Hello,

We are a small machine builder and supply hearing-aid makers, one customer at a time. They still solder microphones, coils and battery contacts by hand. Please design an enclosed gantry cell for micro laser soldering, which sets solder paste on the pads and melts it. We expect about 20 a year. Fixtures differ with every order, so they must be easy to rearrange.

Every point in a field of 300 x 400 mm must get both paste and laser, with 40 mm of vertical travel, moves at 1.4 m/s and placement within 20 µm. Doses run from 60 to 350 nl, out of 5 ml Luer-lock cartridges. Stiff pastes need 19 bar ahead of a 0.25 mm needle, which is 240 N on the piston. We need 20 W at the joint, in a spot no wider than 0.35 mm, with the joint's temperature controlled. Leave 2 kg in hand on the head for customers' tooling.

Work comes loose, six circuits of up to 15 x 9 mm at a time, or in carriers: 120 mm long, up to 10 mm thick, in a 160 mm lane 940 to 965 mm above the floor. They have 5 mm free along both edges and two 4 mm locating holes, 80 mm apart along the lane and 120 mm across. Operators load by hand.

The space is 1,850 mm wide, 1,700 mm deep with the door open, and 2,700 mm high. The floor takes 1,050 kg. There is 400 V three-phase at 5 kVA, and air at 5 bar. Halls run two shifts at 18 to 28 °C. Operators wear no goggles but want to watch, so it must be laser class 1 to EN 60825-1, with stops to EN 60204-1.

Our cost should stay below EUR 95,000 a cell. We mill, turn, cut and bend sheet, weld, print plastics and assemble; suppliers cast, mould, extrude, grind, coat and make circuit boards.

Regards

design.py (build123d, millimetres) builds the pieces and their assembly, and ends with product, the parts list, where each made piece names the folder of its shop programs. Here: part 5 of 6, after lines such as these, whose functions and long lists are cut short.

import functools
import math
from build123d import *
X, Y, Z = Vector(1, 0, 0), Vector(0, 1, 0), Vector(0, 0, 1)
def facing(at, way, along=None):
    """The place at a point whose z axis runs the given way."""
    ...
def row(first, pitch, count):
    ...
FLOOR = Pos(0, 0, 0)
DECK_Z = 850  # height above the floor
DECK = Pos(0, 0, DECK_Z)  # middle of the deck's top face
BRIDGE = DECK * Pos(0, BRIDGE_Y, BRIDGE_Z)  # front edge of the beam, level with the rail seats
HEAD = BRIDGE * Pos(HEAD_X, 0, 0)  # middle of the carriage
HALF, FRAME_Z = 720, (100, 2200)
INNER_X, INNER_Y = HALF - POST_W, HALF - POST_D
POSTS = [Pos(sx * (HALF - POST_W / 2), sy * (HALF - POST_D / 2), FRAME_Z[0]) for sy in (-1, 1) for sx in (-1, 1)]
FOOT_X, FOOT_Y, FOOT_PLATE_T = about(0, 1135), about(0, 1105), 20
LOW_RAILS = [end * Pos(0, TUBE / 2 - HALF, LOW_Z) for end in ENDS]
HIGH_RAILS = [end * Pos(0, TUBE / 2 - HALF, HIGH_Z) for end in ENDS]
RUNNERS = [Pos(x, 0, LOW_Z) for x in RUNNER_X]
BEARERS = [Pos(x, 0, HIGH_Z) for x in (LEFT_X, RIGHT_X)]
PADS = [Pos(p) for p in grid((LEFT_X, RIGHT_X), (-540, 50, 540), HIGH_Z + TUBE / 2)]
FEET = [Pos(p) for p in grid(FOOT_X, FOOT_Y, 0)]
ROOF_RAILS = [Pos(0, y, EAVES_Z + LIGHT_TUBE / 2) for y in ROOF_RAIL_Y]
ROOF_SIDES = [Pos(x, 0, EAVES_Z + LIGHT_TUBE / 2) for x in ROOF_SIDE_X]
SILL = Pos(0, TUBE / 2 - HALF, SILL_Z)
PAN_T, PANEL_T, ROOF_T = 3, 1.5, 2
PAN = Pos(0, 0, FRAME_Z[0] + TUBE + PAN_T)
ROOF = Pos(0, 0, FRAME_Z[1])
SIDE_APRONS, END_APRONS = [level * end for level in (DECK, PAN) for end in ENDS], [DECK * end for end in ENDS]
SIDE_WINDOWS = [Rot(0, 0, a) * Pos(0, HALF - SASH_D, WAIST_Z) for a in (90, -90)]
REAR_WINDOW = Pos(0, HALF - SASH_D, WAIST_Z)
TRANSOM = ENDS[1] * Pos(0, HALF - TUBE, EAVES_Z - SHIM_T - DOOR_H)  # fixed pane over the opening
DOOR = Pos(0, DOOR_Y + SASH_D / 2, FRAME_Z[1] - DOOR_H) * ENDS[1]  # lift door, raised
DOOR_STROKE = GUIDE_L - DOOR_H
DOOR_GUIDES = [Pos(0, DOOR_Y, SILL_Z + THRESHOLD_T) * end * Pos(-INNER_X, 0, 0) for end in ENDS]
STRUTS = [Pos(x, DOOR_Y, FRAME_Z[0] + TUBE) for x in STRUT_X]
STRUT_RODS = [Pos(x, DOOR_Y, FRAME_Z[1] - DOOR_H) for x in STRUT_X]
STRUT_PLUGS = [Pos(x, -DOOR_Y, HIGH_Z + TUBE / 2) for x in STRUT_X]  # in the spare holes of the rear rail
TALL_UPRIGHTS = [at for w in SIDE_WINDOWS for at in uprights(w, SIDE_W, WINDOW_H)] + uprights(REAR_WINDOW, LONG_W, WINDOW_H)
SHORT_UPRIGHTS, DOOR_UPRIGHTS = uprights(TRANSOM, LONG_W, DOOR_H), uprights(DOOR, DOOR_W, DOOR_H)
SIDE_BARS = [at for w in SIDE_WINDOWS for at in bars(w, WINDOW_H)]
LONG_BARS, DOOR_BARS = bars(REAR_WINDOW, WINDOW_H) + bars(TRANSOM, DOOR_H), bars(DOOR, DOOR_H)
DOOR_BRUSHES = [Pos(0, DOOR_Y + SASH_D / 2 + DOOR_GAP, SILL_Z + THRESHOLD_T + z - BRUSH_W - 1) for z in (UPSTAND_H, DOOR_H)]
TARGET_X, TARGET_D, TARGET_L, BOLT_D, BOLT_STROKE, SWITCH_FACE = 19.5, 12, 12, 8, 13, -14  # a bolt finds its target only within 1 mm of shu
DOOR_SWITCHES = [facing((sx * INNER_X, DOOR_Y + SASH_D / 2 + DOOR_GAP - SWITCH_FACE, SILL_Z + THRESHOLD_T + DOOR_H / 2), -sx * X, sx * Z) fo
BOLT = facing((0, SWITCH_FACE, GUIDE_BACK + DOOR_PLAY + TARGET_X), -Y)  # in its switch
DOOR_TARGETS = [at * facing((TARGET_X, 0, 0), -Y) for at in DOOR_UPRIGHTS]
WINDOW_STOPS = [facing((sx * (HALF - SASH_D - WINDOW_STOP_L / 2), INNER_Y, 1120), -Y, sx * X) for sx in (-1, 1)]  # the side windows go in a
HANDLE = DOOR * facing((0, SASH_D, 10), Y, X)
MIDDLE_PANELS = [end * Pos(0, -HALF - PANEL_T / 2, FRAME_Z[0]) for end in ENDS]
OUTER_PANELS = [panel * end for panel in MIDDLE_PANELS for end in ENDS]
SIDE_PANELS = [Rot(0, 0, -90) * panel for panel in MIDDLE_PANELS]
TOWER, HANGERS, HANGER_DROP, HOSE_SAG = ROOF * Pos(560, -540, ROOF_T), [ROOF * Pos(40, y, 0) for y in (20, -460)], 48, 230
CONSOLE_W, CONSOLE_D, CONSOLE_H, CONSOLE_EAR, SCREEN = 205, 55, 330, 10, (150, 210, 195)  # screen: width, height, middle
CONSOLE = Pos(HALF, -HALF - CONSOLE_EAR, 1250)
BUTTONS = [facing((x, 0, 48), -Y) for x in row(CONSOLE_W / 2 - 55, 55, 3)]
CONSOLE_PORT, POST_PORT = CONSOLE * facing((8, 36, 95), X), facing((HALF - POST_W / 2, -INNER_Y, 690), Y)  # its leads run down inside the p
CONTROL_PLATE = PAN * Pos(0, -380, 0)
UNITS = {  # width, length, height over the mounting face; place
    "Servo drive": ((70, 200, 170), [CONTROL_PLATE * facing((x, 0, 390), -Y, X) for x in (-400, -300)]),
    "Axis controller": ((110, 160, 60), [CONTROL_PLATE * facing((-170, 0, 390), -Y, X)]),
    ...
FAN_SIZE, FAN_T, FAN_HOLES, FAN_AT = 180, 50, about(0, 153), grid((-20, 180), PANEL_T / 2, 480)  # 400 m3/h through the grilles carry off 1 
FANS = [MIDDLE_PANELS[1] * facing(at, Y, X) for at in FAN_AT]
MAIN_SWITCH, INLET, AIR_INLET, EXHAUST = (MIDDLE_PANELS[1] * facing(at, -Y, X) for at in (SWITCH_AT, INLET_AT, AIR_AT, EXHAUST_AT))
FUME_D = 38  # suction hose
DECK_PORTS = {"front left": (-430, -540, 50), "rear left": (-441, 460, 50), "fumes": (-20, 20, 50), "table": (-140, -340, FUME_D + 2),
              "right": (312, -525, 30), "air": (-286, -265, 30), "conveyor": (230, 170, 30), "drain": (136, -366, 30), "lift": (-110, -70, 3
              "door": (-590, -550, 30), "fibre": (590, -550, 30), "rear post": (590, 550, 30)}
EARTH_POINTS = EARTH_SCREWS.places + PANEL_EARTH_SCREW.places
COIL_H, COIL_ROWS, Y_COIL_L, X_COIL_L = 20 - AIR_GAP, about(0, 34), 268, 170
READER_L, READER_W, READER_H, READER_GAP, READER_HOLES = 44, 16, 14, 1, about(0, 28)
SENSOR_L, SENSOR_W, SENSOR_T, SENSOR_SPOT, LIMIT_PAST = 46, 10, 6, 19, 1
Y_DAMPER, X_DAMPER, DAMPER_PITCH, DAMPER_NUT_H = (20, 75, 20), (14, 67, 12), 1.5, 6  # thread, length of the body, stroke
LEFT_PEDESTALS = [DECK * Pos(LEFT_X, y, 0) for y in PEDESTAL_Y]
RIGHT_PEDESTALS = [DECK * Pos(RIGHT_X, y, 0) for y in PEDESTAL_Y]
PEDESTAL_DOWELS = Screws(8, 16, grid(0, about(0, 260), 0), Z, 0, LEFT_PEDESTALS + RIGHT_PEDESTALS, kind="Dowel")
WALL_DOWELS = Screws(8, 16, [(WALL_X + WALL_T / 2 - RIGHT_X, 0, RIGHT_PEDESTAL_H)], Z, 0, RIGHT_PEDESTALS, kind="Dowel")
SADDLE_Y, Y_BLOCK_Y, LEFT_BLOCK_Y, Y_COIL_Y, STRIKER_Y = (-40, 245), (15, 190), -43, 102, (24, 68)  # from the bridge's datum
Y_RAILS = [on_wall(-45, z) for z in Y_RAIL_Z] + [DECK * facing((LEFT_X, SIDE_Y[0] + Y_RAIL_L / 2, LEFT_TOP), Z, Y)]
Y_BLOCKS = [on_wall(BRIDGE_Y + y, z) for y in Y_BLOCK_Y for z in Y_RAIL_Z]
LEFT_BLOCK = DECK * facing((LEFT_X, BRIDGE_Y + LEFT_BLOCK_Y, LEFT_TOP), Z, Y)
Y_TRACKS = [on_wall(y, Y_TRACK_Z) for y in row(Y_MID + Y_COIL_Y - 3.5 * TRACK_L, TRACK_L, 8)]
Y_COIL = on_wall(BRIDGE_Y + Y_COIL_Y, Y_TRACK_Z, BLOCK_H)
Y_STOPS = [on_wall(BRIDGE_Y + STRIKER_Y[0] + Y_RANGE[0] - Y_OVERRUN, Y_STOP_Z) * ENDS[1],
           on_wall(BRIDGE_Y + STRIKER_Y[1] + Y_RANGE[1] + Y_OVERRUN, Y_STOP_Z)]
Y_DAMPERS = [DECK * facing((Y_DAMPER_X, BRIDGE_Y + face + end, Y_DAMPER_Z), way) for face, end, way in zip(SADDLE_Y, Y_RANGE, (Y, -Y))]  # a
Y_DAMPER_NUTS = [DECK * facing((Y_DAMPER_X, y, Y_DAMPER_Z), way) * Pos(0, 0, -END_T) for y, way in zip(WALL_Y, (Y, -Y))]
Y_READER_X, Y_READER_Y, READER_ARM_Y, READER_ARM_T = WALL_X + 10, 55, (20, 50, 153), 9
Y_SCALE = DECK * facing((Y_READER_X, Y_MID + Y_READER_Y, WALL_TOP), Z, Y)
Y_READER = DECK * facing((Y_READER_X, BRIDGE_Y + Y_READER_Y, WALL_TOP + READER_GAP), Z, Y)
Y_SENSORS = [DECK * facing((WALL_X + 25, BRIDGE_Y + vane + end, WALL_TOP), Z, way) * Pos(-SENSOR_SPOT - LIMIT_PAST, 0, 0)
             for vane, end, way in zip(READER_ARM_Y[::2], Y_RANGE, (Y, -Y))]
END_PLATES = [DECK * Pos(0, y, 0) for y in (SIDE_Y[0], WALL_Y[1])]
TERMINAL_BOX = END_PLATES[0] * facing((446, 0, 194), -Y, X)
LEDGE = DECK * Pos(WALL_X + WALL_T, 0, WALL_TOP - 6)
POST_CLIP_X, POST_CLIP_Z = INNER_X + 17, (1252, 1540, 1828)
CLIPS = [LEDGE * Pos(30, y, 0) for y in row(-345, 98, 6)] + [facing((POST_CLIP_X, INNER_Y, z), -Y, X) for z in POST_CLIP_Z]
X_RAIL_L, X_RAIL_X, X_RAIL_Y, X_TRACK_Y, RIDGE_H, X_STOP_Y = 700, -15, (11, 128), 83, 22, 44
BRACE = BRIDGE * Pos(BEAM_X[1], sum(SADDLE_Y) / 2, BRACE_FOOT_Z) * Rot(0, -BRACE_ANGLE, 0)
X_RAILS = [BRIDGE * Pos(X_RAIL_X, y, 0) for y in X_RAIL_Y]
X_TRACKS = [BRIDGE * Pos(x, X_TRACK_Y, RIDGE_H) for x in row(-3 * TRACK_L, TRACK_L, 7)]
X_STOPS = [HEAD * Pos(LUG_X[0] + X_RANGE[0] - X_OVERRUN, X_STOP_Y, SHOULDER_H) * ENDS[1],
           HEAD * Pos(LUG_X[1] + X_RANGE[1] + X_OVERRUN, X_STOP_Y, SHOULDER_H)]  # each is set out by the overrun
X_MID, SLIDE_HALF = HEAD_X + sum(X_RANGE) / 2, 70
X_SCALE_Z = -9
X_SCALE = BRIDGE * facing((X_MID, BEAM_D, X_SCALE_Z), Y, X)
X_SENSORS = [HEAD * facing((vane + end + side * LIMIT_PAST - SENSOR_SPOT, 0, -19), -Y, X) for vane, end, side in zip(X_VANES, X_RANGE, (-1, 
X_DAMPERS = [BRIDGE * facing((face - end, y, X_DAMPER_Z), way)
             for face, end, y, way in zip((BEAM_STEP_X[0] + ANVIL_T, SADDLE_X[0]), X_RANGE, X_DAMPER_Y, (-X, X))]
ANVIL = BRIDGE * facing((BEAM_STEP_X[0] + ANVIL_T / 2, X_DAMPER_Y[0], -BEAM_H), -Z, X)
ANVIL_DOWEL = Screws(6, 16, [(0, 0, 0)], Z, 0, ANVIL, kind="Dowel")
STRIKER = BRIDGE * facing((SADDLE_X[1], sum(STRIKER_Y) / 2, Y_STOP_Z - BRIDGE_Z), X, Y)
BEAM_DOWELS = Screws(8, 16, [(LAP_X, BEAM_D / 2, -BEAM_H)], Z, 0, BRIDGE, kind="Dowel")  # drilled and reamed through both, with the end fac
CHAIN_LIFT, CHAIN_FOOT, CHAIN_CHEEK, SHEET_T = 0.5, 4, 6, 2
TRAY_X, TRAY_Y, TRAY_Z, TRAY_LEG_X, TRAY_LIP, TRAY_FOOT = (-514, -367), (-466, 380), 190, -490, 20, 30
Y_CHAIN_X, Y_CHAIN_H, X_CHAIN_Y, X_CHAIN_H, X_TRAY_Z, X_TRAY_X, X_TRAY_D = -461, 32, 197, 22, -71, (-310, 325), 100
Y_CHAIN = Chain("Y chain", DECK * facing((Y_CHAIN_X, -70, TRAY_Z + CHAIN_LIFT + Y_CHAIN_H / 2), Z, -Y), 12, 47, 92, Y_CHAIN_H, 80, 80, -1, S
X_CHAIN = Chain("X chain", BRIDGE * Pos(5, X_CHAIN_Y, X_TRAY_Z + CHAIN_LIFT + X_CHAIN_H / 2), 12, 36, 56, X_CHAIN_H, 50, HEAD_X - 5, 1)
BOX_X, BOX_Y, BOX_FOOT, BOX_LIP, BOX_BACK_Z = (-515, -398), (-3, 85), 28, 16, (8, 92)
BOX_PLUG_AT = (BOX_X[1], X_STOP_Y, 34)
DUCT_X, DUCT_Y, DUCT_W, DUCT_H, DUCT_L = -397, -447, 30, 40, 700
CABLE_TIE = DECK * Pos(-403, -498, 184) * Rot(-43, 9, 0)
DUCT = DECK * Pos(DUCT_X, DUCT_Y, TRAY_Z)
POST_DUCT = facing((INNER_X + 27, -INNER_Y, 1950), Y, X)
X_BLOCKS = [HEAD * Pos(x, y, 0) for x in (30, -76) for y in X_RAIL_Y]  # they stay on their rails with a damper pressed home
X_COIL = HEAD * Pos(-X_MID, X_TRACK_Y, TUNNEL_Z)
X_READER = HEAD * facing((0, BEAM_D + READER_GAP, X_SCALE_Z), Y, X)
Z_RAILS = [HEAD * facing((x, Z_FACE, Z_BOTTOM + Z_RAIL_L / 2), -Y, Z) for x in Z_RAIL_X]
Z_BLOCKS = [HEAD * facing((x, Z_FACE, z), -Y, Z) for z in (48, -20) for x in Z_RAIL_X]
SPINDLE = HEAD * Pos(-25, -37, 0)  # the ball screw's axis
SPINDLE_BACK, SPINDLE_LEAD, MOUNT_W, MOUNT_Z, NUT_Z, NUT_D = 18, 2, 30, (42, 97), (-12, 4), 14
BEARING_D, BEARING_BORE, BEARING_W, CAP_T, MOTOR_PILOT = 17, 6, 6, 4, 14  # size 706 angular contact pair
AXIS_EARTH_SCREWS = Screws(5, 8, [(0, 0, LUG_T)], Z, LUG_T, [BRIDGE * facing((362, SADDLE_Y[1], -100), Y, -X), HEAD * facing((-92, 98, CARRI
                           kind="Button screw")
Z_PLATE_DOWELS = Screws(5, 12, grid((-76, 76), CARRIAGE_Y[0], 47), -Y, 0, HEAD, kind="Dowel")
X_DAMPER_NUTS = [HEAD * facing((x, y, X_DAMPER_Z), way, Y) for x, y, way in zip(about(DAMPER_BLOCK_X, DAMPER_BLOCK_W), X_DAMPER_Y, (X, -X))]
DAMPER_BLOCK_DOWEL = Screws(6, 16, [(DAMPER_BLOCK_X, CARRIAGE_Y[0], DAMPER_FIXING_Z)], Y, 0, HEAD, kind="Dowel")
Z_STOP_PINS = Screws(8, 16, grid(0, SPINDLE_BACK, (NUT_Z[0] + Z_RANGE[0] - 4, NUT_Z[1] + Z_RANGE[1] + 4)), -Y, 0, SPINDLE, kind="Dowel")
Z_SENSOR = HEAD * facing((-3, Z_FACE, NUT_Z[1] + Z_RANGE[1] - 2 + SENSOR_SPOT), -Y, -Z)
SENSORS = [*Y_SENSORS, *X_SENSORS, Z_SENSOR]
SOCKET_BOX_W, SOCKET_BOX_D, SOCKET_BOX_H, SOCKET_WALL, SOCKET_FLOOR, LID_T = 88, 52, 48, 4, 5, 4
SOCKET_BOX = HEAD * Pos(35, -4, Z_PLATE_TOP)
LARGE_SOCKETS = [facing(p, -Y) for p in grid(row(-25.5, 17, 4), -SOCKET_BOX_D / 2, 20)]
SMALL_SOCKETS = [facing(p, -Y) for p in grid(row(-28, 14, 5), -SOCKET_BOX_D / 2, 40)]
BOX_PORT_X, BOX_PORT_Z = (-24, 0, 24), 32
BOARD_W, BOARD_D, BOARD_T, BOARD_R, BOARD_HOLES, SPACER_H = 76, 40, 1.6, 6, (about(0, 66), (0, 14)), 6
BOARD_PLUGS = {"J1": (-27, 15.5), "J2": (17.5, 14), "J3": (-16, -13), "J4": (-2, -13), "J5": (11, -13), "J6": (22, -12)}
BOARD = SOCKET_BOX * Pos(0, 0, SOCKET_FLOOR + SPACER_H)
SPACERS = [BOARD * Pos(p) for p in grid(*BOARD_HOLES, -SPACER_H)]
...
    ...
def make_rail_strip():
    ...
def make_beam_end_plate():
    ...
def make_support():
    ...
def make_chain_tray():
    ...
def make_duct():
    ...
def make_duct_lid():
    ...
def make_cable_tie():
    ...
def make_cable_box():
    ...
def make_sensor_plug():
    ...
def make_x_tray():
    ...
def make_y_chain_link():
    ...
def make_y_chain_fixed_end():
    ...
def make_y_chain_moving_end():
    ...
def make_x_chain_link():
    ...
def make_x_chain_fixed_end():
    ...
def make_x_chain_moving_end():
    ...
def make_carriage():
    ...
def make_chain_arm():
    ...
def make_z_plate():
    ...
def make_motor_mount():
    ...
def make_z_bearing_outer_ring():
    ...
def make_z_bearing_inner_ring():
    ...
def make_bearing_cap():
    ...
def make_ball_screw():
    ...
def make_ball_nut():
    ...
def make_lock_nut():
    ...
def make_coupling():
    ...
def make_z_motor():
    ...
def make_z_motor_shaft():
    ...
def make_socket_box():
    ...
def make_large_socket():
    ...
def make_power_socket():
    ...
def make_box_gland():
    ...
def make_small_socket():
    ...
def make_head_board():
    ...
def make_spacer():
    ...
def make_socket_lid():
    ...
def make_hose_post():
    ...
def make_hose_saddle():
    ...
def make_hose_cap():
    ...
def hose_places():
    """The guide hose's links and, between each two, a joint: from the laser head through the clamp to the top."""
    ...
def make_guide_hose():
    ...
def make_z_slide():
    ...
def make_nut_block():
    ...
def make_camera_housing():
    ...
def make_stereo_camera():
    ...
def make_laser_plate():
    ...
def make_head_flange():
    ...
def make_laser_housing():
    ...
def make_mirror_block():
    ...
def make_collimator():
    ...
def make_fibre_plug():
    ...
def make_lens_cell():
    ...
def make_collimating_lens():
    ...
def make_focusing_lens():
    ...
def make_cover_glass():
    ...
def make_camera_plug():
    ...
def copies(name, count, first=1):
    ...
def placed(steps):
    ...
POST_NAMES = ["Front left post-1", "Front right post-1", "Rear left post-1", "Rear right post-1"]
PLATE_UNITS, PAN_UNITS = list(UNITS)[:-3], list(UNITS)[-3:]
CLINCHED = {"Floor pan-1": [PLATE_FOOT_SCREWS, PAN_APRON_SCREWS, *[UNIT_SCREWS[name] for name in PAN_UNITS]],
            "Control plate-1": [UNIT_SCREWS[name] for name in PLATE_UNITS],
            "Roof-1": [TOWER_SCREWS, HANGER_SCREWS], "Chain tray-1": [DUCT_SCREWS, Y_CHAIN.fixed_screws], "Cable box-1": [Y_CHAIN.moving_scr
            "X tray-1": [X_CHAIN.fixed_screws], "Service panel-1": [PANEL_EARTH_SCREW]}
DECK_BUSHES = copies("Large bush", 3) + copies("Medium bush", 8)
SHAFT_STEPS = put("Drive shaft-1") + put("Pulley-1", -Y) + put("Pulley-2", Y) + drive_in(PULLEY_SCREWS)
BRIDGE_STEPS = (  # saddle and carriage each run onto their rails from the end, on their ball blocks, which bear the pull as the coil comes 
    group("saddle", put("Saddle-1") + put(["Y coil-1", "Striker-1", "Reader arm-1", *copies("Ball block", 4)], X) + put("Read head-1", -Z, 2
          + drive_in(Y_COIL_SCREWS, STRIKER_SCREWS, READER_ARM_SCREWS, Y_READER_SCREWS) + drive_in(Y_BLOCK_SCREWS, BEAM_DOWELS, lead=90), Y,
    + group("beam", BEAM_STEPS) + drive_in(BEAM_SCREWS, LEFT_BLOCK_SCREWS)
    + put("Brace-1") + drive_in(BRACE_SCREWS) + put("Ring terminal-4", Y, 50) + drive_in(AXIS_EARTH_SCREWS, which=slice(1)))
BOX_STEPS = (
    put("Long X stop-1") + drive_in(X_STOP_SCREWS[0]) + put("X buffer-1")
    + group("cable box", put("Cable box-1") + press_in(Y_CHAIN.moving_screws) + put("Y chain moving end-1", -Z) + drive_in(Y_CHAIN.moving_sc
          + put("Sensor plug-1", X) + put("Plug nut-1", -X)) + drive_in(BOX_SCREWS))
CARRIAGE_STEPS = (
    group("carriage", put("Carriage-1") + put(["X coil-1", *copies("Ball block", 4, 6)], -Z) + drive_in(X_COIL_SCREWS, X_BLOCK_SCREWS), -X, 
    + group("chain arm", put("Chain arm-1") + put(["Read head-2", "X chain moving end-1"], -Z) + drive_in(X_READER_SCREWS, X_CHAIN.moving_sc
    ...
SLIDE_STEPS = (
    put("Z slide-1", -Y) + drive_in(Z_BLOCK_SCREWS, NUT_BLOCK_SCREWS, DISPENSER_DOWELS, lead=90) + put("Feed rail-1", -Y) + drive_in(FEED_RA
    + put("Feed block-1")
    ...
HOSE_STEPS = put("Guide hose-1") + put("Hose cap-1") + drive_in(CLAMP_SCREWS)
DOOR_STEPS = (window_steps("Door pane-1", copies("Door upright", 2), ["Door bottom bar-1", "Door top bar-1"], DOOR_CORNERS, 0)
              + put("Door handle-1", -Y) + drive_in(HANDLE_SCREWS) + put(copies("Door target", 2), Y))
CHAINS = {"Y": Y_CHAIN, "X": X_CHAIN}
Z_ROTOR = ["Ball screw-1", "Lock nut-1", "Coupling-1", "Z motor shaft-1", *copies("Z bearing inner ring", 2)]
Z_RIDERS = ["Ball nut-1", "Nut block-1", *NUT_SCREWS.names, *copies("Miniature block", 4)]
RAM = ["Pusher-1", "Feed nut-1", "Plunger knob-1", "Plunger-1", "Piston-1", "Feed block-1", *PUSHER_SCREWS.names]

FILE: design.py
DAMPERS = [(f"{axis} damper", k, body, at, size[2]) for axis, body, places, size in (("Y", "base", Y_DAMPERS, Y_DAMPER), ("X", "carriage", X_DAMPERS, X_DAMPER))
           for k, at in enumerate(places, 1)]

BODIES = {
    "base": POST_NAMES,
    "bridge": placed(BRIDGE_STEPS + BOX_STEPS) + ["Ball block-5"],
    "carriage": [name for name in placed(CARRIAGE_STEPS + HOSE_STEPS) if name not in Z_ROTOR + Z_RIDERS + copies("X damper rod", 2)],
    "slide": [name for name in placed(SLIDE_STEPS) if name not in RAM + ["Feed spindle-1"]] + Z_RIDERS,
    "Z rotor": Z_ROTOR,
    "ram": RAM,
    "feed rotor": ["Feed spindle-1"],
    "drive shaft": placed(SHAFT_STEPS) + copies("Shaft bearing inner ring", 2) + ["Belt motor hub-1"],
    **{f"idler {k}": [f"Idler-{k}", f"Idler bearing outer ring-{k}"] for k in (1, 2)},
    "stopper": ["Stopper rod-1"],
    "lift": ["Lift table-1", "Lift plate-1", "Locating pin-1", "Diamond pin-1", *LIFT_PLATE_SCREWS.names],
    **{f"bolt {k}": [f"Door bolt-{k}"] for k in (1, 2)},
    **{f"{name} rod {k}": [f"{name} rod-{k}"] for name, k, *_ in DAMPERS},
    "door": placed(DOOR_STEPS) + copies("Gas spring rod", 2),
    **{body: [f"{chain.name} link-{k + 1}"] for chain in CHAINS.values() for k, body in enumerate(chain.bodies)},
}
JOINS = {
    "weld": [  # MAG fillet welds
        *[(f"{rail_name}-{1 + k // 2}", name) for k, name in enumerate(POST_NAMES) for rail_name in ("Low rail", "High rail", "Roof rail")],
        *[(f"Roof side rail-{1 + k % 2}", name) for k, name in enumerate(POST_NAMES)],
        *[("Sill rail-1", name) for name in POST_NAMES[:2]],
        *[(a, b) for a in copies("Runner", 3) for b in copies("Low rail", 2)],
        *[(a, b) for a in copies("Bearer", 2) for b in copies("High rail", 2)],
        *[(name, f"Bearer-{1 + 2 * k // len(PADS)}") for k, name in enumerate(copies("Deck pad", len(PADS)))],
        *[(name, f"Runner-{1 + k // 2 * 2}") for k, name in enumerate(copies("Foot plate", 4))]],
    "glue": [
        *zip(copies("Y buffer", 2), copies("Y stop", 2)), ("X buffer-1", "Long X stop-1"), ("X buffer-2", "Short X stop-1"),
        ("Scale tape-1", "Drive wall-1"), ("Scale tape-2", "Bridge beam-1"), ("Gauge tile-1", "Gauge column-1"), ("Touch panel-1", "Console-1"),
        *[(name, "Cable ledge-1") for name in copies("Cable mount", 6)], *[(name, "Rear right post-1") for name in copies("Cable mount", 3, 7)],
        ("Collimating lens-1", "Collimator-1"), ("Focusing lens-1", "Lens cell-1"),
        ("Prism-1", "Mirror block-1"), ("Beam splitter-1", "Laser housing-1"), ("Cartridge collar-1", "Cartridge holder-1"),
        *zip(copies("Shaft bearing outer ring", 2), ("Front cheek-1", "Rear cheek-1")), *zip(copies("Idler bearing outer ring", 2), copies("Idler", 2)),
        ("Side seal-1", "Side bar-2"), ("Side seal-2", "Side bar-4"), ("Rear seal-1", "Long bar-2"), ("Transom seal-1", "Long bar-4"),
        ("Door brush-1", "Threshold-1"), ("Door brush-2", "Long bar-3"),
        *[(name, "Lift plate-1") for name in ("Locating pin-1", "Diamond pin-1")],  # m6 in H7, flush below, with retaining compound
        ("Side pane-1", "Side bar-1"), ("Side pane-2", "Side bar-3"), ("Rear pane-1", "Long bar-1"), ("Transom pane-1", "Long bar-3"),
        ("Door pane-1", "Door bottom bar-1")],  # the panes are bedded in silicone
    "press": [
        ("Feed nut-1", "Pusher-1"),
        ("Piston-1", "Plunger-1"),  # a light push fit, for the suck-back; the plunger's shoulder carries the force
        *[(nut, sheet) for sheet, patterns in CLINCHED.items() for screws in patterns for nut in screws.nuts],
        *[(name, "Deck-1") for name in DECK_BUSHES], *zip(copies("Small bush", 3), ("Front cheek-1", "Console-1", "Front right post-1")),
        *[(name, host) for pins, host in ((BEAM_DOWELS, "Saddle-1"), (Z_PLATE_DOWELS, "Carriage-1"), (Z_STOP_PINS, "Z plate-1"),
                                          (DISPENSER_DOWELS, "Z slide-1"), (NEST_DOWELS, "Work plate-1"), (PEDESTAL_DOWELS, "Deck-1"),
                                          (ANVIL_DOWEL, "Bridge beam-1"), (DAMPER_BLOCK_DOWEL, "Z plate-1"), (OPTIC_DOWELS, "Laser plate-1"),
                                          (CUBE_PIN, "Laser housing-1")) for name in pins.names],
        *zip(WALL_DOWELS.names, copies("Right pedestal", 2)), *zip(copies("Door target", 2), copies("Door upright", 2)),
        *[(name, "Drive shaft-1") for name in copies("Shaft bearing inner ring", 2)], ("Large bush-4", "Service panel-1"),
        *[(name, "High rail-2") for name in copies("Blanking plug", 2)], ("Shaft cover-1", "Front cheek-1"), ("Wiper-1", "Needle cleaner-1")],
    "clamp": [("Coupling-1", "Ball screw-1"), ("Coupling-1", "Z motor shaft-1"), ("Hose cap-1", "Guide hose-1")],
    "snap": list(zip(copies("Duct lid", 2), copies("Duct", 2))),
}


def joint(name, kind, on, moves, at, axis, travel=None, **more):
    return {"name": name, "type": kind, "on": on, "moves": moves, "at": list(at.position), "axis": list(axis), **({"range": list(travel)} if travel else {}),
            **more}


def chain_joints(chain, root):
    """Each link bends one way only, from straight to a little past the chain's radius."""
    most = math.degrees(2 * math.asin(chain.pitch / 2 / chain.radius)) + 4
    return [joint(body, "hinge", before, body, at, -chain.frame.y_axis.direction, (-kink - 0.5, most - kink), limp=True)
            for before, body, at, kink in zip([root] + chain.bodies, chain.bodies, chain.places, chain.kinks(0))]


def over(tool, target, lift=0.5):
    """The axis values that bring a tool point to a target."""
    return dict(zip("XYZ", target.position + Z * lift - tool.position))


NEEDLE_POINT, FOCUS = NEEDLE_AXIS * Pos(0, 0, NEEDLE_TIP), LENS_CELL * Pos(0, 0, CELL_LENS - FOCAL_LENGTH)
SOLDER_PADS = [NEST * Pos(x, y, NEST_T) for x, y in ((-NEST_PITCH / 2, -NEST_PITCH), (NEST_PITCH / 2, 0), (-NEST_PITCH / 2, NEST_PITCH))]


def show():
    steps, now = [], {"X": 0, "Y": 0}

    def travel(goal):
        count = math.ceil(max(abs(goal[axis] - now[axis]) for axis in now) / 22)
        for k in range(1, count + 1):
            pose = {axis: round(now[axis] + (goal[axis] - now[axis]) * k / count, 1) for axis in now}
            for axis, chain in CHAINS.items():
                turns = list(zip(chain.bodies, chain.kinks(0), chain.kinks(pose[axis])))
                pose |= {body: round(b - a, 2) for body, a, b in turns[:chain.links // 2 - 1] + turns[chain.links // 2 + 1:]}
            steps.append({"move": pose, "seconds": 0.04, "steady": True})
        now.update(X=goal["X"], Y=goal["Y"])

    def dip(goal, *work):
        travel(goal)
        steps.extend([{"move": {"Z": goal["Z"]}, "seconds": 0.18}, *work, {"move": {"Z": 5}, "seconds": 0.18}])

    def move(seconds, *goals):
        steps.extend({"move": goal, "seconds": seconds} for goal in goals)

    move(0.6, {"door": -DOOR_STROKE})
    move(0.1, {"lock 1": BOLT_STROKE, "lock 2": BOLT_STROKE}, {"Z": 5, "stopper": STOPPER_STROKE})
    steps.append({"move": {"conveyor": 360}, "seconds": 0.4, "steady": True})
    move(0.2, {"lift": LIFT_STROKE})
    travel(over(FOCUS, LIFT))
    wipe = over(NEEDLE_POINT, CLEANER * Pos(-11, WIPER_Y, WIPER_Z + WIPER_H), -5)
    travel(wipe)
    move(0.2, {"Z": wipe["Z"]})
    travel(wipe | {"X": wipe["X"] + 22})  # across both lips
    move(0.2, {"Z": 5})
    dip(over(NEEDLE_POINT, GAUGE * Pos(0, 0, GAUGE_H + 1.5)), {"move": {"feed": -0.5}, "seconds": 0.25})
    for k, pad in enumerate(SOLDER_PADS):
        dip(over(NEEDLE_POINT, pad), {"move": {"feed": -0.6 - 0.1 * k}, "seconds": 0.1})
    for pad in SOLDER_PADS[::-1]:
        dip(over(FOCUS, pad, 0), {"light": True, "seconds": 0.2})
    travel({"X": 0, "Y": 0})
    move(0.2, {"Z": 0, "lift": 0, "stopper": 0}, {"lock 1": 0, "lock 2": 0})
    move(0.6, {"door": 0})
    return steps


# ---------------------------------------------------------------- cables
def via(body, frame, *points):
    return [(body, (frame * Pos(p)).position) for p in points]


def in_base(*points):
    return via("base", FLOOR, *points)


def in_chain(chain, lane, root, end, rise=0):
    """Along one lane of an energy chain."""
    links = zip([root, *chain.bodies, end], [chain.fixed, *chain.places, chain.moving])
    return [(body, (at * Pos(chain.pitch / 2, lane, rise)).position, at.x_axis.direction) for body, at in links]


def under_roof(dx=0, dz=0):
    """The hose slides in the first hanger and is locked in the second; the loop between them pays out what X and Y need."""
    middle = Pos((HANGERS[0].position + HANGERS[1].position) / 2 - Z * HOSE_SAG)
    return [("base", (at * Pos(dx, y, dz - HANGER_DROP)).position, -Y)
            for at, y in ((HANGERS[0], 30), (HANGERS[0], -30), (middle, 0), (HANGERS[1], 30), (HANGERS[1], -30))]


def in_hose(turn):
    """Along one chamber of the guide hose, from the laser head to the hangers under the roof."""
    side = Vector(7.5, 0, 0).rotate(Axis.Z, turn)
    return [("carriage", (HOSE * at * Pos(side)).position, at.z_axis.direction) for at in hose_places()[::6]] + under_roof(side.X, side.Y)


def down(port, dx=0, depth=150, dy=0, height=30):
    """Down through a bush in the deck."""
    x, y, _ = DECK_PORTS[port]
    return (x + dx, y + dy, DECK_Z + height), (x + dx, y + dy, DECK_Z - depth)


def terminal(name, end=1, across=0, k=0):
    """Out of a unit's terminal strip, far enough to clear its neighbours."""
    (_, length, height), places = UNITS[name]
    return via("base", places[k], *[(across, end * (length / 2 - 10), z) for z in (height + 10, max(height + 55, 225))])


def cable(d, colour, route, bend=8):
    """A cable along corners (body, point), which are rounded over so many diameters, and guides (body, point, way)."""
    through = []
    for k, (body, at, *way) in enumerate(route):
        before, after = at - route[max(k - 1, 0)][1], route[min(k + 1, len(route) - 1)][1] - at
        if way or k in (0, len(route) - 1):
            marks = [(at, way[0] if way else before + after)]
        else:
            reach = min(bend * d, 0.47 * before.length if k > 1 else 0.9 * before.length, 0.47 * after.length if k < len(route) - 2 else 0.9 * after.length)
            marks = [(at - before.normalized() * reach, before), (at + after.normalized() * reach, after)]
        through += [[body, [round(v, 1) for v in p], [round(v, 3) for v in w.normalized()]] for p, w in marks]
    return {"d": d, "finish": f"{colour} rubber", "through": through}


def trailing_cables():
    """Eight cables side by side in the Y chain; five of them go on through the X chain."""
    def on_carriage(lane, *points):
        return in_chain(X_CHAIN, lane, "bridge", "carriage") + via("carriage", HEAD, (-85, X_CHAIN_Y + lane, 40.5), *points)

    def to_board(lane, x):
        return on_carriage(lane, (-85, X_CHAIN_Y + lane, 105)) + via("carriage", SOCKET_BOX, (x, 170, -42), (x, 100, BOX_PORT_Z), (x, 14, BOX_PORT_Z))

    lines = [  # colour, source, y along the bridge, the rest of the way
        ("#39405a", terminal("Servo drive", 1, -10, 1), X_CHAIN_Y - 17,
         on_carriage(-17, (-135, X_CHAIN_Y - 17, 40.5), (-135, X_TRACK_Y, 41), (-X_MID - X_COIL_L / 2, X_TRACK_Y, 41))),
        ("#39405a", terminal("Servo drive", 1, -10), 231, via("bridge", BRIDGE, (180, 231, -65), (250, 231, -40), (330, 272, -40), (423, 272, -69),
                (423, Y_COIL_Y + Y_COIL_L / 2, -69))),
        ("#c9cdd2", terminal("Axis controller", 1, -30), X_CHAIN_Y, to_board(0, BOX_PORT_X[0])),
        ("#c9cdd2", terminal("Axis controller", 1, -18), X_CHAIN_Y + 8.5, to_board(8.5, BOX_PORT_X[1])),
        ("#a9afc4", terminal("Process computer", 1, -170), X_CHAIN_Y + 17, to_board(17, BOX_PORT_X[2])),
        ("#a9afc4", terminal("Servo drive", -1, 0, 1), X_CHAIN_Y - 8.5, on_carriage(-8.5, (-85, 148, X_SCALE_Z), (-READER_L / 2, 148, X_SCALE_Z))),
        ("#a9afc4", terminal("Servo drive", -1, 15, 1), None, via("bridge", BRIDGE, (-436, 135, 105), (-446, 135, -8), (-446, X_STOP_Y, -8),
                (-446, X_STOP_Y, 34), (BOX_X[1] - 8, X_STOP_Y, 34))),
        ("#58a55c", terminal("Servo drive", -1, 0), 155, via("bridge", BRIDGE, (270, 155, -65), (332, 155, -65), (332, 260, -65), (395, 275, 29),
                (Y_READER_X, 275, 29), (Y_READER_X, Y_READER_Y + READER_L / 2, 28))),  # it crosses past the tray's end, under the X chain's loop
    ]
    cables = []
    for k, (colour, source, y, rest) in enumerate(lines):
        lane = (k - 3.5) * 9.8
        x, z = Y_CHAIN_X + lane, TRAY_Z + CHAIN_LIFT + Y_CHAIN_H / 2
        if k < 4:  # up at the front, and through the duct
            (px, py, _), dx, dz = DECK_PORTS["front left"], 10 * (k // 2) - 5, 11 * (k % 2)
            rise = via("base", DECK, (px + dx, py - dz, -155), (px + dx, py - dz, 70))
            rise += [("base", (CABLE_TIE * Pos(dx, 5.5 - dz, 1.8)).position, CABLE_TIE.z_axis.direction),
                     ("base", (DUCT * Pos(dx, 15, z + dz - TRAY_Z)).position, Y)]
            rise += via("base", DECK, (DUCT_X + dx, 345 - 12 * k, z + dz), (x, 345 - 12 * k, z))
        else:  # up at the rear
            py = DECK_PORTS["rear left"][1]
            rise = in_base((-520 - 10 * k, -605, 483), (-520 - 10 * k, py, 640)) if k > 4 else []  # from the drives, round the end of the control plate
            rise += via("base", DECK, (x, py, -190), (x, py, TRAY_Z + 5), (x, 150, TRAY_Z + 5), (x, 50, z))
        cross = via("bridge", BRIDGE, (x, 130, 105.5), (x, y, -15), (-345, y, -15), (-270, y, -60)) if y else []
        cables.append(cable(8, colour, source + rise + in_chain(Y_CHAIN, lane, "base", "bridge") + cross + rest))
    return cables


def axis_earth_wires():
    """Two wires of 2.5 mm2 lie on the trailing cables: one to the saddle, one to the carriage."""
    lane = X_CHAIN_Y - 12.75
    ways = [(9.8, 231, via("bridge", BRIDGE, (180, 231, -59), (235, 231, -34), (275, 262, -38), (290, 258, -100))),
            (19.6, lane, in_chain(X_CHAIN, -12.75, "bridge", "carriage", 5) + via("carriage", HEAD, (-92, lane, 35.5), (-92, lane, 78)))]
    py, wires = DECK_PORTS["rear left"][1] + 9, []
    for k, (across, y, rest) in enumerate(ways):
        x = Y_CHAIN_X + across
        rise = in_base((-560, -605, 500), (-560, py, 640)) + via("base", DECK, (x, py, -190), (x, py, TRAY_Z + 12), (x, 150, TRAY_Z + 12), (x, 50, TRAY_Z + 22))
        cross = via("bridge", BRIDGE, (x, 125, 100), (x, y, -8), (-345, y, -8), (-270, y, -54.5))
        wires.append(cable(3.6, "#9db83a", terminal("Breaker block", -1, 8 * k) + rise + in_chain(Y_CHAIN, across, "base", "bridge", 5.5) + cross + rest
                           + via(("bridge", "carriage")[k], AXIS_EARTH_SCREWS.places[k], (40, 0, 4), (18, 0, 1.6))))
    return wires


def head_cables():
    def plugged(at, out):
        return via("carriage", SOCKET_BOX * at, (0, 0, 7), (0, 0, out))

    def inside(at, *depths):
        return via("carriage", SOCKET_BOX * at, *[(0, 0, -depth) for depth in depths])

    def on_board(plug):
        return via("carriage", BOARD, (*BOARD_PLUGS[plug], 15), (*BOARD_PLUGS[plug], BOARD_T))

    def down_the_corner(dy, unit_name, across):
        return (in_base((40, dy - 560, 2152), (660, dy - 560, 2120), (660, dy - 560, 1100), *down("fibre", 0, 260, dy, 110), (560, -200, 590))
                + terminal(unit_name, -1, across)[::-1])

    def down_the_post(dx, *source):
        x, y = POST_CLIP_X + dx, INNER_Y - 5.5
        return (in_base((x, y, 2120), (x, y, 1200), (x - 14, y - 18, 1140), *down("rear post", 2 * dx, 190, 0, 90), (545, -605, 660))
                + terminal(*source)[::-1])

    return [
        cable(HOSE_D - 1, "#232427", [("carriage", (HOSE * Pos(HOSE_UP[-1])).position, Z)] + under_roof()),
        cable(5.5, "#c8323c", via("slide", COLLIMATOR, (0, 0, COLLIMATOR_H + 46)) + in_hose(-90) + down_the_corner(-4, "Laser source", 150), 10),
        cable(5.5, "#6fb468", via("slide", DATA_SOCKET, (0, 0, 51), (0, 0, 68), (-45, -4, 76), (-72, -4, 56), (-98, 4, 52)) + in_hose(90)
              + down_the_corner(4, "Process computer", 150)),
        cable(2.5, "#2a2a2c", via("slide", PYROMETER, (0, 0, 27 + PYROMETER_NUT_H), (-6, 0, 56), (-40, 26, 84))
              + via("carriage", HOSE, (-96, -48, -16), (-58, 10, -4), (-6, 60, -26), (26, 130, -64), (96, 190, -44), (124, 196, 20), (126, 212, 90),
                    (122, 224, 180), (170, 224, 200), (250, 224, 203), (248, 224, 280))
              + under_roof(-7, -3) + in_base((33, -540, 2148), (630, -480, 2130)) + down_the_post(-3, "Power supply", 1, 20)),
        cable(5, "#70757c", via("base", TOWER, (0, 0, -4), (0, 0, -80)) + down_the_post(1.5, "Axis controller", -1, -30)),
        *[cable(1.5, "#70757c", inside(at, 8, 19.5) + on_board(plug)) for at, plug in (
            (SMALL_SOCKETS[1], "J3"), (LARGE_SOCKETS[3], "J4"), (SMALL_SOCKETS[0], "J5"), (LARGE_SOCKETS[2], "J6"))],  # two of the small sockets are spare
        *[cable(2, "#70757c", via("carriage", SOCKET_BOX, (BOX_PORT_X[1], 14, BOX_PORT_Z), (BOX_PORT_X[1], 3, BOX_PORT_Z)) + on_board(plug)) for plug in ("J1", "J2")],
        *[cable(3, "#39405a", via("carriage", SOCKET_BOX, (BOX_PORT_X[k // 2 * 2], 14, BOX_PORT_Z)) + inside(at, 8)) for k, at in enumerate(LARGE_SOCKETS[:3])],
        cable(3, "#6fb468", via("slide", PYROMETER, (12, 0, -40), (DATA_X - LENS_X, 0, -40), (DATA_X - LENS_X, 0, -14))),
        cable(3, "#2a2a2c", plugged(SMALL_SOCKETS[1], 52) + via("carriage", SPINDLE, (0, -45, 186), (0, -MOUNT_W / 2, 186))),
        cable(4, "#2a2a2c", plugged(LARGE_SOCKETS[0], 40) + via("carriage", SPINDLE, (0, -33, 170), (0, -MOUNT_W / 2, 170))),
        cable(3, "#2a2a2c", plugged(LARGE_SOCKETS[1], 28) + via("carriage", HEAD, (32, -60, 226), (62, -64, 252), (86, -70, 220))
              + via("slide", FEED_AXIS, (-8, 0, 190), (-8, 0, 167))),
        cable(4, "#70757c", plugged(LARGE_SOCKETS[2], 48) + via("slide", HEAD * Pos(CAMERA_PORT), (0, 0, 74), (0, 0, 27))),
        cable(3, "#c9cdd2", plugged(LARGE_SOCKETS[3], 26) + via("slide", FEED_AXIS, (12, 24, 212), (12, 0, 212), (12, 0, 167))),
        cable(2.5, "#2a2a2c", plugged(SMALL_SOCKETS[0], 20) + via("carriage", HEAD, (-3, -48, 135), (-3, -22, 110))
              + via("carriage", Z_SENSOR, (-SENSOR_L / 2, 0, 3))),
        cable(2, "#4a4a4c", plugged(SMALL_SOCKETS[4], 24) + via("carriage", HEAD, (100, -42, 187))
              + via("slide", HEAD * Pos(LEAD_EXIT), (39, 22, 0), (0, 22, 0), (0, FEED_Y - SLIDE_Y[0], 0))
              + via("slide", DISPENSER, *[Vector(LEAD_HOLE) + Y * y for y in (15, -10)],
                    (-44, NEEDLE_Y, -38), (-44, NEEDLE_Y, -68), *[Vector(THERMOMETER_AT) - X * x for x in (18, 4)])),
        cable(2, "#4a4a4c", via("carriage", SOCKET_BOX, (BOX_PORT_X[2], 14, BOX_PORT_Z)) + inside(SMALL_SOCKETS[4], 8)),
        cable(2.5, "#2a2a2c", via("bridge", X_SENSORS[0], (-SENSOR_L / 2, 0, 3))
              + via("bridge", BRIDGE, (-422, -3, -19), (-422, X_STOP_Y, 34), (BOX_X[1] - 8, X_STOP_Y, 34))),
        cable(2.5, "#2a2a2c", via("bridge", X_SENSORS[1], (-SENSOR_L / 2, 0, 3))
              + via("bridge", BRIDGE, (270, -3, -19), (250, -1.5, -28), (-426, -1.5, -28), (-426, X_STOP_Y, 34), (BOX_X[1] - 8, X_STOP_Y, 34))),
    ]


def base_cables():
    def link(d, colour, a, b, *between):
        return cable(d, colour, a + in_base(*between) + b[::-1])

    def behind(at, depth):
        return via("base", at, (0, 0, -depth), (0, 0, -depth - 50))

    def through_cheek(k):
        x, z = ((-3.1, -1.8), (3.1, -1.8), (0, 3.6))[k]
        return via("base", CHEEK_PORT, (x, z, -35 - 14 * k), (x, z, 50 + x)) + in_base(*down("air", -3, 80, (7, -7, 0)[k], 45), (-250, -330, 770), (-240, -420, 770), (160 + 20 * k, -605, 740))

    def boxed(y):
        return via("base", TERMINAL_BOX, (33, y, 35), (75, y, 35))

    black, grey, blue = "#2a2a2c", "#70757c", "#7f9cc0"
    return [
        cable(12, black, behind(MAIN_SWITCH, 64) + via("base", INLET, (0, 0, -114)) + [("base", (INLET * Pos(0, 0, z)).position, Y) for z in (-16, 28)]
              + via("base", INLET, (0, 0, 110)) + in_base((220, 800, 6))),
        link(12, black, behind(MAIN_SWITCH, 64), terminal("Mains filter", 1), (560, 560, 640), (520, -605, 668)),
        link(12, black, terminal("Mains filter", -1), terminal("Breaker block", -1, 60)),
        link(10, black, terminal("Breaker block", -1, -60), terminal("Contactor", -1, 0, 1)),
        link(10, black, terminal("Contactor", 1, -8, 1), terminal("Contactor", 1, 8)),
        *[link(10, black, terminal("Contactor", -1, 16 * k - 8), terminal("Servo drive", -1, -15, k)) for k in (0, 1)],
        link(7, black, terminal("Breaker block", 1, -60), terminal("Power supply", -1, 20)),
        *[link(7, black, terminal("Breaker block", 1, 20 * k), terminal(name, -1, 0), (520, -605, 470 + 10 * k), (520, -320, 470 + 90 * k)) for k,
          name in enumerate(PAN_UNITS)],
        link(6, blue, terminal("Power supply", -1, -20), terminal("Axis controller", -1, 30)),
        link(6, blue, terminal("Power supply", -1, 0), terminal("Contactor", -1, 12, 1)),
        link(6, blue, terminal("Contactor", 1, 0, 1), terminal("Contactor", 1, 0)),
        link(6, blue, terminal("Contactor", -1, 0), terminal("Axis controller", -1, -15)),
        *[link(4, blue, terminal("Safety relay", 1, -14), terminal("Servo drive", 1, -22, k), (60, -605, 700), (100 * k - 380, -605, 700)) for k in (0, 1)],
        *[link(4, blue, terminal("Power supply", 1, -2 - 8 * k), terminal("Servo drive", -1, 25, k), (-60, 8 * k - 620, 520), (100 * k - 350, 8 * k - 620, 520))
          for k in (0, 1)],
        link(6, grey, terminal("Process computer", 1, 150), terminal("Laser source", -1, -60)),
        link(4, blue, terminal("Power supply", 1, 8), terminal("Safety relay", 1, -10)),
        *[link(4, blue, terminal("Safety relay", -1, 6 * k - 12), terminal("Contactor", 1, 16 * k - 8, k)) for k in (0, 1)],
        link(4, blue, terminal("Safety relay", -1, 0), terminal("Axis controller", -1, 0)),
        link(4, blue, terminal("Safety relay", -1, 12), terminal("Air unit", -1, -25)),
        link(4, blue, terminal("Safety relay", -1, 6), terminal("Laser source", -1, 60), (500, -605, 450), (500, -320, 450)),
        link(6, grey, terminal("Servo drive", 1, 15), terminal("Servo drive", 1, 8, 1)),
        link(6, grey, terminal("Servo drive", 1, 22, 1), terminal("Axis controller", 1, 0)),
        link(6, grey, terminal("Servo drive", -1, 15), terminal("Process computer", -1, -150), (-530, -605, 450), (-530, -330, 450)),
        *[link(2, colour, via("base", fan, (80, 60 + k, FAN_T), (80, 60 + k, 90)), terminal("Power supply", 1, 28 + k), (540, 600, 690 + k), (540, -605, 690 + k))
          for fan in FANS for k, colour in ((0, black), (4, "#c8323c"))],
        link(10, blue, behind(AIR_INLET, 22), terminal("Air unit", -1, 25), (590, 560, 250), (590, -605, 250)),
        *[link(6, blue, via("base", STOPPER, (-24, 0, z), (-64, 0, z), (-64, 200, z)) + through_cheek(k), terminal("Air unit", 1, 10 * k))
          for k, z in enumerate(STOPPER_PORTS)],
        *[link(6, blue, via("base", LIFT, (-30, 30, z)), terminal("Air unit", 1, 20 + 10 * k), *down("lift", 4 - 10 * k, 70, 0, 50 + 8 * k), (100, -300, 780),
               (220 + 10 * k, -605, 780)) for k, z in enumerate(LIFT_PORTS)],
        link(5, "#b9c2cc", via("base", SENSOR_POST, (18, 0, EYE_Z), (45, 0, EYE_Z), (45, -114, 10), (-250, -114, 10)) + through_cheek(2), terminal("Axis controller", 1, 10)),
        link(6, black, via("base", CUP_FITTING, (0, 0, 12), (0, 0, 26)), terminal("Air unit", 1, -14), *down("drain", depth=85), (190, -605, 765)),
        link(4, grey, terminal("Axis controller", -1, 15), terminal("Air unit", -1, 0)),
        *[link(4, "#9db83a", via("base", at, (18, 0, 1.6), (45, 0, 14), (45, 0, 130)), terminal("Breaker block", 1, 55 + 6 * k),
               (530, at.position.Y - 130, 600), (530, -605, 560))
          for k, at in enumerate(EARTH_POINTS)],
        *[cable(FUME_D, grey, in_base(*down(port, 0, 115, 0, height), (x, 220, DECK_Z - 115)) + terminal("Fume extractor", -1, x + 250)[:1])
          for port, height, x in (("fumes", CHEEK_H, -150), ("table", 12, -250))],
        cable(FUME_D, grey, via("base", EXHAUST, (0, 0, -211.5), (0, 0, 1.5))),
        link(4, black, via("base", BELT_MOTOR, (0, 0, 95), (0, 0, 140)), terminal("Axis controller", 1, 20), *down("conveyor"), (100, -200, 760),
             (100, -605, 760)),
        link(6, grey, via("base", TERMINAL_BOX, (-33, -15, 35), (-80, -15, 35), (-80, -105, 38)), terminal("Servo drive", 1, 24), *down("right", 6),
             (200, -605, 720), (-330, -605, 720)),
        link(5, black, via("base", TERMINAL_BOX, (-33, 10, 35), (-62, 10, 35)), terminal("Power supply", 1, -20), (375, -510, 965), (290, -480, 930),
             *down("right", -2), (200, -605, 710)),
        link(4, black, via("base", BALANCE, (49, 20, 40), (100, 20, 40)), terminal("Process computer", -1, 100), *down("right", -9), (250, -440, 770),
             (200, -300, 770)),
        link(4, grey, via("base", Y_SENSORS[0], (-SENSOR_L / 2, 0, 3), (-60, 0, 3)), boxed(14), (521, -470, 1140)),
        link(4, grey, via("base", Y_SENSORS[1], (-SENSOR_L / 2, 0, 3), (-60, 0, 3)) + via("base", LEDGE, (30, 318, 9), (30, 200, 5.5), (30, -420, 5.5)),
             boxed(0)),
        *[link(4, "#e3c11c", via("base", at, (0, 30, 10), (0, 80, 10)), terminal("Safety relay", 1, 4 * k), *down(("door", "fibre")[k], -8, 140, 0, 110),
               (at.position.X * 0.8, -615, 710)) for k, at in enumerate(DOOR_SWITCHES)],
        *[link(2.5, grey, via("base", CONSOLE, start, (start[0], 51, start[2]), (24, 48, 95), (19, 36, 95), (-30, 36, 95))
               + via("base", POST_PORT, (0, 0, -50), (0, 0, 60)), terminal(name, 1, 8 + k), (560, -560, 680))
          for k, (start, name) in enumerate([*[((at.position.X + dx, 42, at.position.Z), "Safety relay") for at in BUTTONS for dx in (-5, 5)],
                                             ((CONSOLE_W / 2, 32, 110), "Axis controller")])],
    ]


if __name__ == "__main__":
    assembly = Compound(children=[
        POSTS[0] * make_front_left_post(),  # Front left post-1
        POSTS[1] * make_front_right_post(),  # Front right post-1
        POSTS[2] * make_rear_left_post(),  # Rear left post-1
        POSTS[3] * make_rear_right_post(),  # Rear right post-1
        *[at * make_low_rail() for at in LOW_RAILS],  # Low rail
        *[at * make_high_rail() for at in HIGH_RAILS],  # High rail
        *[at * make_runner() for at in RUNNERS],  # Runner
        *[at * make_bearer() for at in BEARERS],  # Bearer
        *[at * make_deck_pad() for at in PADS],  # Deck pad
        *[at * Pos(0, 0, FRAME_Z[0]) * make_foot_plate() for at in FEET],  # Foot plate
        *[at * make_roof_rail() for at in ROOF_RAILS],  # Roof rail
        *[at * make_roof_side_rail() for at in ROOF_SIDES],  # Roof side rail
        SILL * make_sill_rail(),  # Sill rail-1
        *[at * make_levelling_foot() for at in FEET],  # Levelling foot
        *[at * Pos(0, 0, FRAME_Z[0] - FOOT_PLATE_T - 18) * make_foot_nut() for at in FEET],  # Foot nut
        PAN * make_floor_pan(),  # Floor pan-1
        *[at * make_side_apron() for at in SIDE_APRONS],  # Side apron
        *[at * make_end_apron() for at in END_APRONS],  # End apron

        *[at * make_blanking_plug() for at in STRUT_PLUGS],  # Blanking plug
        *[at * make_tall_upright() for at in TALL_UPRIGHTS],  # Tall upright
        *[at * make_short_upright() for at in SHORT_UPRIGHTS],  # Short upright
        *[at * make_door_upright() for at in DOOR_UPRIGHTS],  # Door upright
        *[at * make_side_bar() for at in SIDE_BARS],  # Side bar
        *[at * make_long_bar() for at in LONG_BARS],  # Long bar
        DOOR_BARS[1] * make_door_top_bar(),  # Door top bar-1
        DOOR_BARS[0] * make_door_bottom_bar(),  # Door bottom bar-1
        *[at * make_side_pane() for at in SIDE_WINDOWS],  # Side pane
        REAR_WINDOW * make_rear_pane(),  # Rear pane-1
        TRANSOM * make_transom_pane(),  # Transom pane-1
        DOOR * make_door_pane(),  # Door pane-1
        *[at * make_door_guide() for at in DOOR_GUIDES],  # Door guide
        SILL * make_threshold(),  # Threshold-1
        *[at * make_door_brush() for at in DOOR_BRUSHES],  # Door brush
        *[at * make_side_seal() for at in SIDE_WINDOWS],  # Side seal
        REAR_WINDOW * make_rear_seal(),  # Rear seal-1
        TRANSOM * make_transom_seal(),  # Transom seal-1
        *[at * make_window_stop() for at in WINDOW_STOPS],  # Window stop
        HANDLE * make_door_handle(),  # Door handle-1
        *[at * make_gas_spring_tube() for at in STRUTS],  # Gas spring tube
        *[at * make_gas_spring_rod() for at in STRUT_RODS],  # Gas spring rod
        *[at * make_side_panel() for at in SIDE_PANELS],  # Side panel
        *[at * make_outer_panel() for at in OUTER_PANELS],  # Outer panel
        MIDDLE_PANELS[0] * make_front_panel(),  # Front panel-1
        MIDDLE_PANELS[1] * make_service_panel(),  # Service panel-1
        ROOF * make_roof(),  # Roof-1
        TOWER * make_signal_tower(),  # Signal tower-1
        *[at * make_hose_hanger() for at in HANGERS],  # Hose hanger
        CONSOLE * make_console(),  # Console-1
        CONSOLE * make_console_lid(),  # Console lid-1
        *[at * make_small_bush() for at in (CHEEK_PORT, CONSOLE_PORT, POST_PORT)],  # Small bush
        CONSOLE * Pos(CONSOLE_W / 2, 0, SCREEN[2]) * make_touch_panel(),  # Touch panel-1
        CONSOLE * BUTTONS[2] * make_stop_button(),  # Stop button-1
        CONSOLE * BUTTONS[0] * make_key_switch(),  # Key switch-1
        CONSOLE * BUTTONS[1] * make_reset_button(),  # Reset button-1
        MAIN_SWITCH * make_main_switch(),  # Main switch-1
        INLET * make_mains_gland(),  # Mains gland-1
        AIR_INLET * make_air_inlet(),  # Air inlet-1
        *[at * make_panel_nut() for at in [CONSOLE * at * Pos(0, 0, -4) for at in BUTTONS] + [MAIN_SWITCH * Pos(0, 0, -PANEL_T)]],  # Panel nut
        *[at * Pos(0, 0, -PANEL_T) * make_gland_nut() for at in (INLET, AIR_INLET)],  # Gland nut
        BRIDGE * facing(BOX_PLUG_AT, X) * Pos(0, 0, -SHEET_T) * make_plug_nut(),  # Plug nut-1
        CONTROL_PLATE * make_control_plate(),  # Control plate-1
        *[at * make_servo_drive() for at in UNITS["Servo drive"][1]],  # Servo drive
        *[at * make_axis_controller() for at in UNITS["Axis controller"][1]],  # Axis controller
        *[at * make_power_supply() for at in UNITS["Power supply"][1]],  # Power supply
        *[at * make_safety_relay() for at in UNITS["Safety relay"][1]],  # Safety relay
        *[at * make_contactor() for at in UNITS["Contactor"][1]],  # Contactor
        *[at * make_breaker_block() for at in UNITS["Breaker block"][1]],  # Breaker block
        *[at * make_mains_filter() for at in UNITS["Mains filter"][1]],  # Mains filter
        *[at * make_air_unit() for at in UNITS["Air unit"][1]],  # Air unit
        *[at * make_laser_source() for at in UNITS["Laser source"][1]],  # Laser source
        *[at * make_process_computer() for at in UNITS["Process computer"][1]],  # Process computer
        *[at * make_fume_extractor() for at in UNITS["Fume extractor"][1]],  # Fume extractor
        *[at * make_ring_terminal() for at in EARTH_POINTS + AXIS_EARTH_SCREWS.places],  # Ring terminal
        *[at * make_fan() for at in FANS],  # Fan
        DECK * make_deck(),  # Deck-1
        *[at * make_large_bush() for at in [DECK * Pos(x, y, 0) for x, y, d in DECK_PORTS.values() if d == 50] + [EXHAUST]],  # Large bush
        *[DECK * Pos(x, y, 0) * make_medium_bush() for x, y, d in DECK_PORTS.values() if d == 30],  # Medium bush
        *[at * make_left_pedestal() for at in LEFT_PEDESTALS],  # Left pedestal
        *[at * make_right_pedestal() for at in RIGHT_PEDESTALS],  # Right pedestal
        DECK * make_left_beam(),  # Left beam-1
        DECK * make_drive_wall(),  # Drive wall-1
        *[at * make_end_plate() for at in END_PLATES],  # End plate
        END_PLATES[0] * make_earth_strap(),  # Earth strap-1
        TERMINAL_BOX * make_terminal_box(),  # Terminal box-1
        LEDGE * make_cable_ledge(),  # Cable ledge-1
        *[at * make_cable_mount() for at in CLIPS],  # Cable mount
        *[at * make_y_rail() for at in Y_RAILS],  # Y rail
        *[at * make_x_rail() for at in X_RAILS],  # X rail
        *[at * make_z_rail() for at in Z_RAILS],  # Z rail
        FEED_RAIL * make_feed_rail(),  # Feed rail-1
        *[at * make_ball_block() for at in [*Y_BLOCKS, LEFT_BLOCK, *X_BLOCKS]],  # Ball block
        *[at * make_miniature_block() for at in Z_BLOCKS],  # Miniature block
        FEED_BLOCK * make_feed_block(),  # Feed block-1
        *[at * make_y_magnet_plate() for at in Y_TRACKS],  # Y magnet plate
        *[at * make_x_magnet_plate() for at in X_TRACKS],  # X magnet plate
        Y_COIL * make_y_coil(),  # Y coil-1
        X_COIL * make_x_coil(),  # X coil-1
        *[at * make_y_stop() for at in Y_STOPS],  # Y stop
        X_STOPS[0] * make_long_x_stop(),  # Long X stop-1
        X_STOPS[1] * make_short_x_stop(),  # Short X stop-1
        *[at * make_y_buffer() for at in Y_STOPS],  # Y buffer
        *[at * make_x_buffer() for at in X_STOPS],  # X buffer
        *[at * make_y_damper() for at in Y_DAMPERS],  # Y damper
        *[at * make_y_damper_rod() for at in Y_DAMPERS],  # Y damper rod
        *[at * make_y_damper_nut() for at in Y_DAMPER_NUTS],  # Y damper nut
        *[at * make_x_damper() for at in X_DAMPERS],  # X damper
        *[at * make_x_damper_rod() for at in X_DAMPERS],  # X damper rod
        *[at * make_x_damper_nut() for at in X_DAMPER_NUTS],  # X damper nut
        HEAD * make_damper_block(),  # Damper block-1
        ANVIL * make_damper_anvil(),  # Damper anvil-1
        *[at * make_scale_tape() for at in (Y_SCALE, X_SCALE)],  # Scale tape
        *[at * make_read_head() for at in (Y_READER, X_READER)],  # Read head
        *[at * make_proximity_sensor() for at in SENSORS],  # Proximity sensor
        *[at * make_door_switch() for at in DOOR_SWITCHES],  # Door switch
        *[at * BOLT * make_door_bolt() for at in DOOR_SWITCHES],  # Door bolt
        *[at * make_door_target() for at in DOOR_TARGETS],  # Door target
        BRIDGE * make_saddle(),  # Saddle-1
        BRACE * make_brace(),  # Brace-1
        STRIKER * make_striker(),  # Striker-1
        BRIDGE * make_reader_arm(),  # Reader arm-1
        BRIDGE * make_bridge_beam(),  # Bridge beam-1
        BRIDGE * make_rail_strip(),  # Rail strip-1
        BRIDGE * make_beam_end_plate(),  # Beam end plate-1
        BRIDGE * make_support(),  # Support-1
        DECK * make_chain_tray(),  # Chain tray-1
        *[at * make_duct() for at in (DUCT, POST_DUCT)],  # Duct
        *[at * Pos(0, 0, DUCT_H) * make_duct_lid() for at in (DUCT, POST_DUCT)],  # Duct lid
        CABLE_TIE * make_cable_tie(),  # Cable tie-1
        BRIDGE * make_cable_box(),  # Cable box-1
        BRIDGE * facing(BOX_PLUG_AT, X) * make_sensor_plug(),  # Sensor plug-1
        BRIDGE * make_x_tray(),  # X tray-1
        *[at * make_y_chain_link() for at in Y_CHAIN.places],  # Y chain link
        Y_CHAIN.fixed * make_y_chain_fixed_end(),  # Y chain fixed end-1
        Y_CHAIN.moving * make_y_chain_moving_end(),  # Y chain moving end-1
        *[at * make_x_chain_link() for at in X_CHAIN.places],  # X chain link
        X_CHAIN.fixed * make_x_chain_fixed_end(),  # X chain fixed end-1
        X_CHAIN.moving * make_x_chain_moving_end(),  # X chain moving end-1
        HEAD * make_carriage(),  # Carriage-1
        HEAD * make_chain_arm(),  # Chain arm-1
        HEAD * make_z_plate(),  # Z plate-1
        SPINDLE * make_motor_mount(),  # Motor mount-1
        *[SPINDLE * Pos(0, 0, z) * make_z_bearing_outer_ring() for z in row(MOUNT_Z[0], BEARING_W, 2)],  # Z bearing outer ring
        *[SPINDLE * Pos(0, 0, z) * make_z_bearing_inner_ring() for z in row(MOUNT_Z[0], BEARING_W, 2)],  # Z bearing inner ring
        SPINDLE * make_bearing_cap(),  # Bearing cap-1
        SPINDLE * make_ball_screw(),  # Ball screw-1
        SPINDLE * make_ball_nut(),  # Ball nut-1
        SPINDLE * Pos(0, 0, MOUNT_Z[0] + 2 * BEARING_W) * make_lock_nut(),  # Lock nut-1
        SPINDLE * Pos(0, 0, MOUNT_Z[0] + 23) * make_coupling(),  # Coupling-1
        SPINDLE * Pos(0, 0, MOUNT_Z[1]) * make_z_motor(),  # Z motor-1
        SPINDLE * Pos(0, 0, MOUNT_Z[1]) * make_z_motor_shaft(),  # Z motor shaft-1
        SOCKET_BOX * make_socket_box(),  # Socket box-1
        *[SOCKET_BOX * at * make_large_socket() for at in LARGE_SOCKETS[1:]],  # Large socket
        SOCKET_BOX * LARGE_SOCKETS[0] * make_power_socket(),  # Power socket-1
        *[SOCKET_BOX * facing((x, SOCKET_BOX_D / 2, BOX_PORT_Z), Y) * make_box_gland() for x in BOX_PORT_X],  # Box gland
        *[SOCKET_BOX * at * make_small_socket() for at in SMALL_SOCKETS],  # Small socket
        BOARD * make_head_board(),  # Head board-1
        *[at * make_spacer() for at in SPACERS],  # Spacer
        LID * make_socket_lid(),  # Socket lid-1
        HOSE_POST * make_hose_post(),  # Hose post-1
        CLAMP * make_hose_saddle(),  # Hose saddle-1
        CLAMP * make_hose_cap(),  # Hose cap-1
        HOSE * make_guide_hose(),  # Guide hose-1
        HEAD * make_z_slide(),  # Z slide-1
        SPINDLE * make_nut_block(),  # Nut block-1
        HEAD * make_camera_housing(),  # Camera housing-1
        HEAD * make_stereo_camera(),  # Stereo camera-1
        HEAD * Pos(CAMERA_PORT) * make_camera_plug(),  # Camera plug-1
        HEAD * make_laser_plate(),  # Laser plate-1
        FLANGE * make_head_flange(),  # Head flange-1
        HEAD * make_laser_housing(),  # Laser housing-1
        HEAD * make_mirror_block(),  # Mirror block-1
        COLLIMATOR * make_collimator(),  # Collimator-1
        COLLIMATOR * Pos(0, 0, COLLIMATOR_H) * make_fibre_plug(),  # Fibre plug-1
        LENS_CELL * make_lens_cell(),  # Lens cell-1
        COLLIMATOR * facing((0, 0, COLLIMATOR_LENS), -Z) * make_collimating_lens(),  # Collimating lens-1
        LENS_CELL * Pos(0, 0, CELL_LENS) * make_focusing_lens(),  # Focusing lens-1
        LENS_CELL * Pos(0, 0, -CELL_T) * make_cover_glass(),  # Cover glass-1
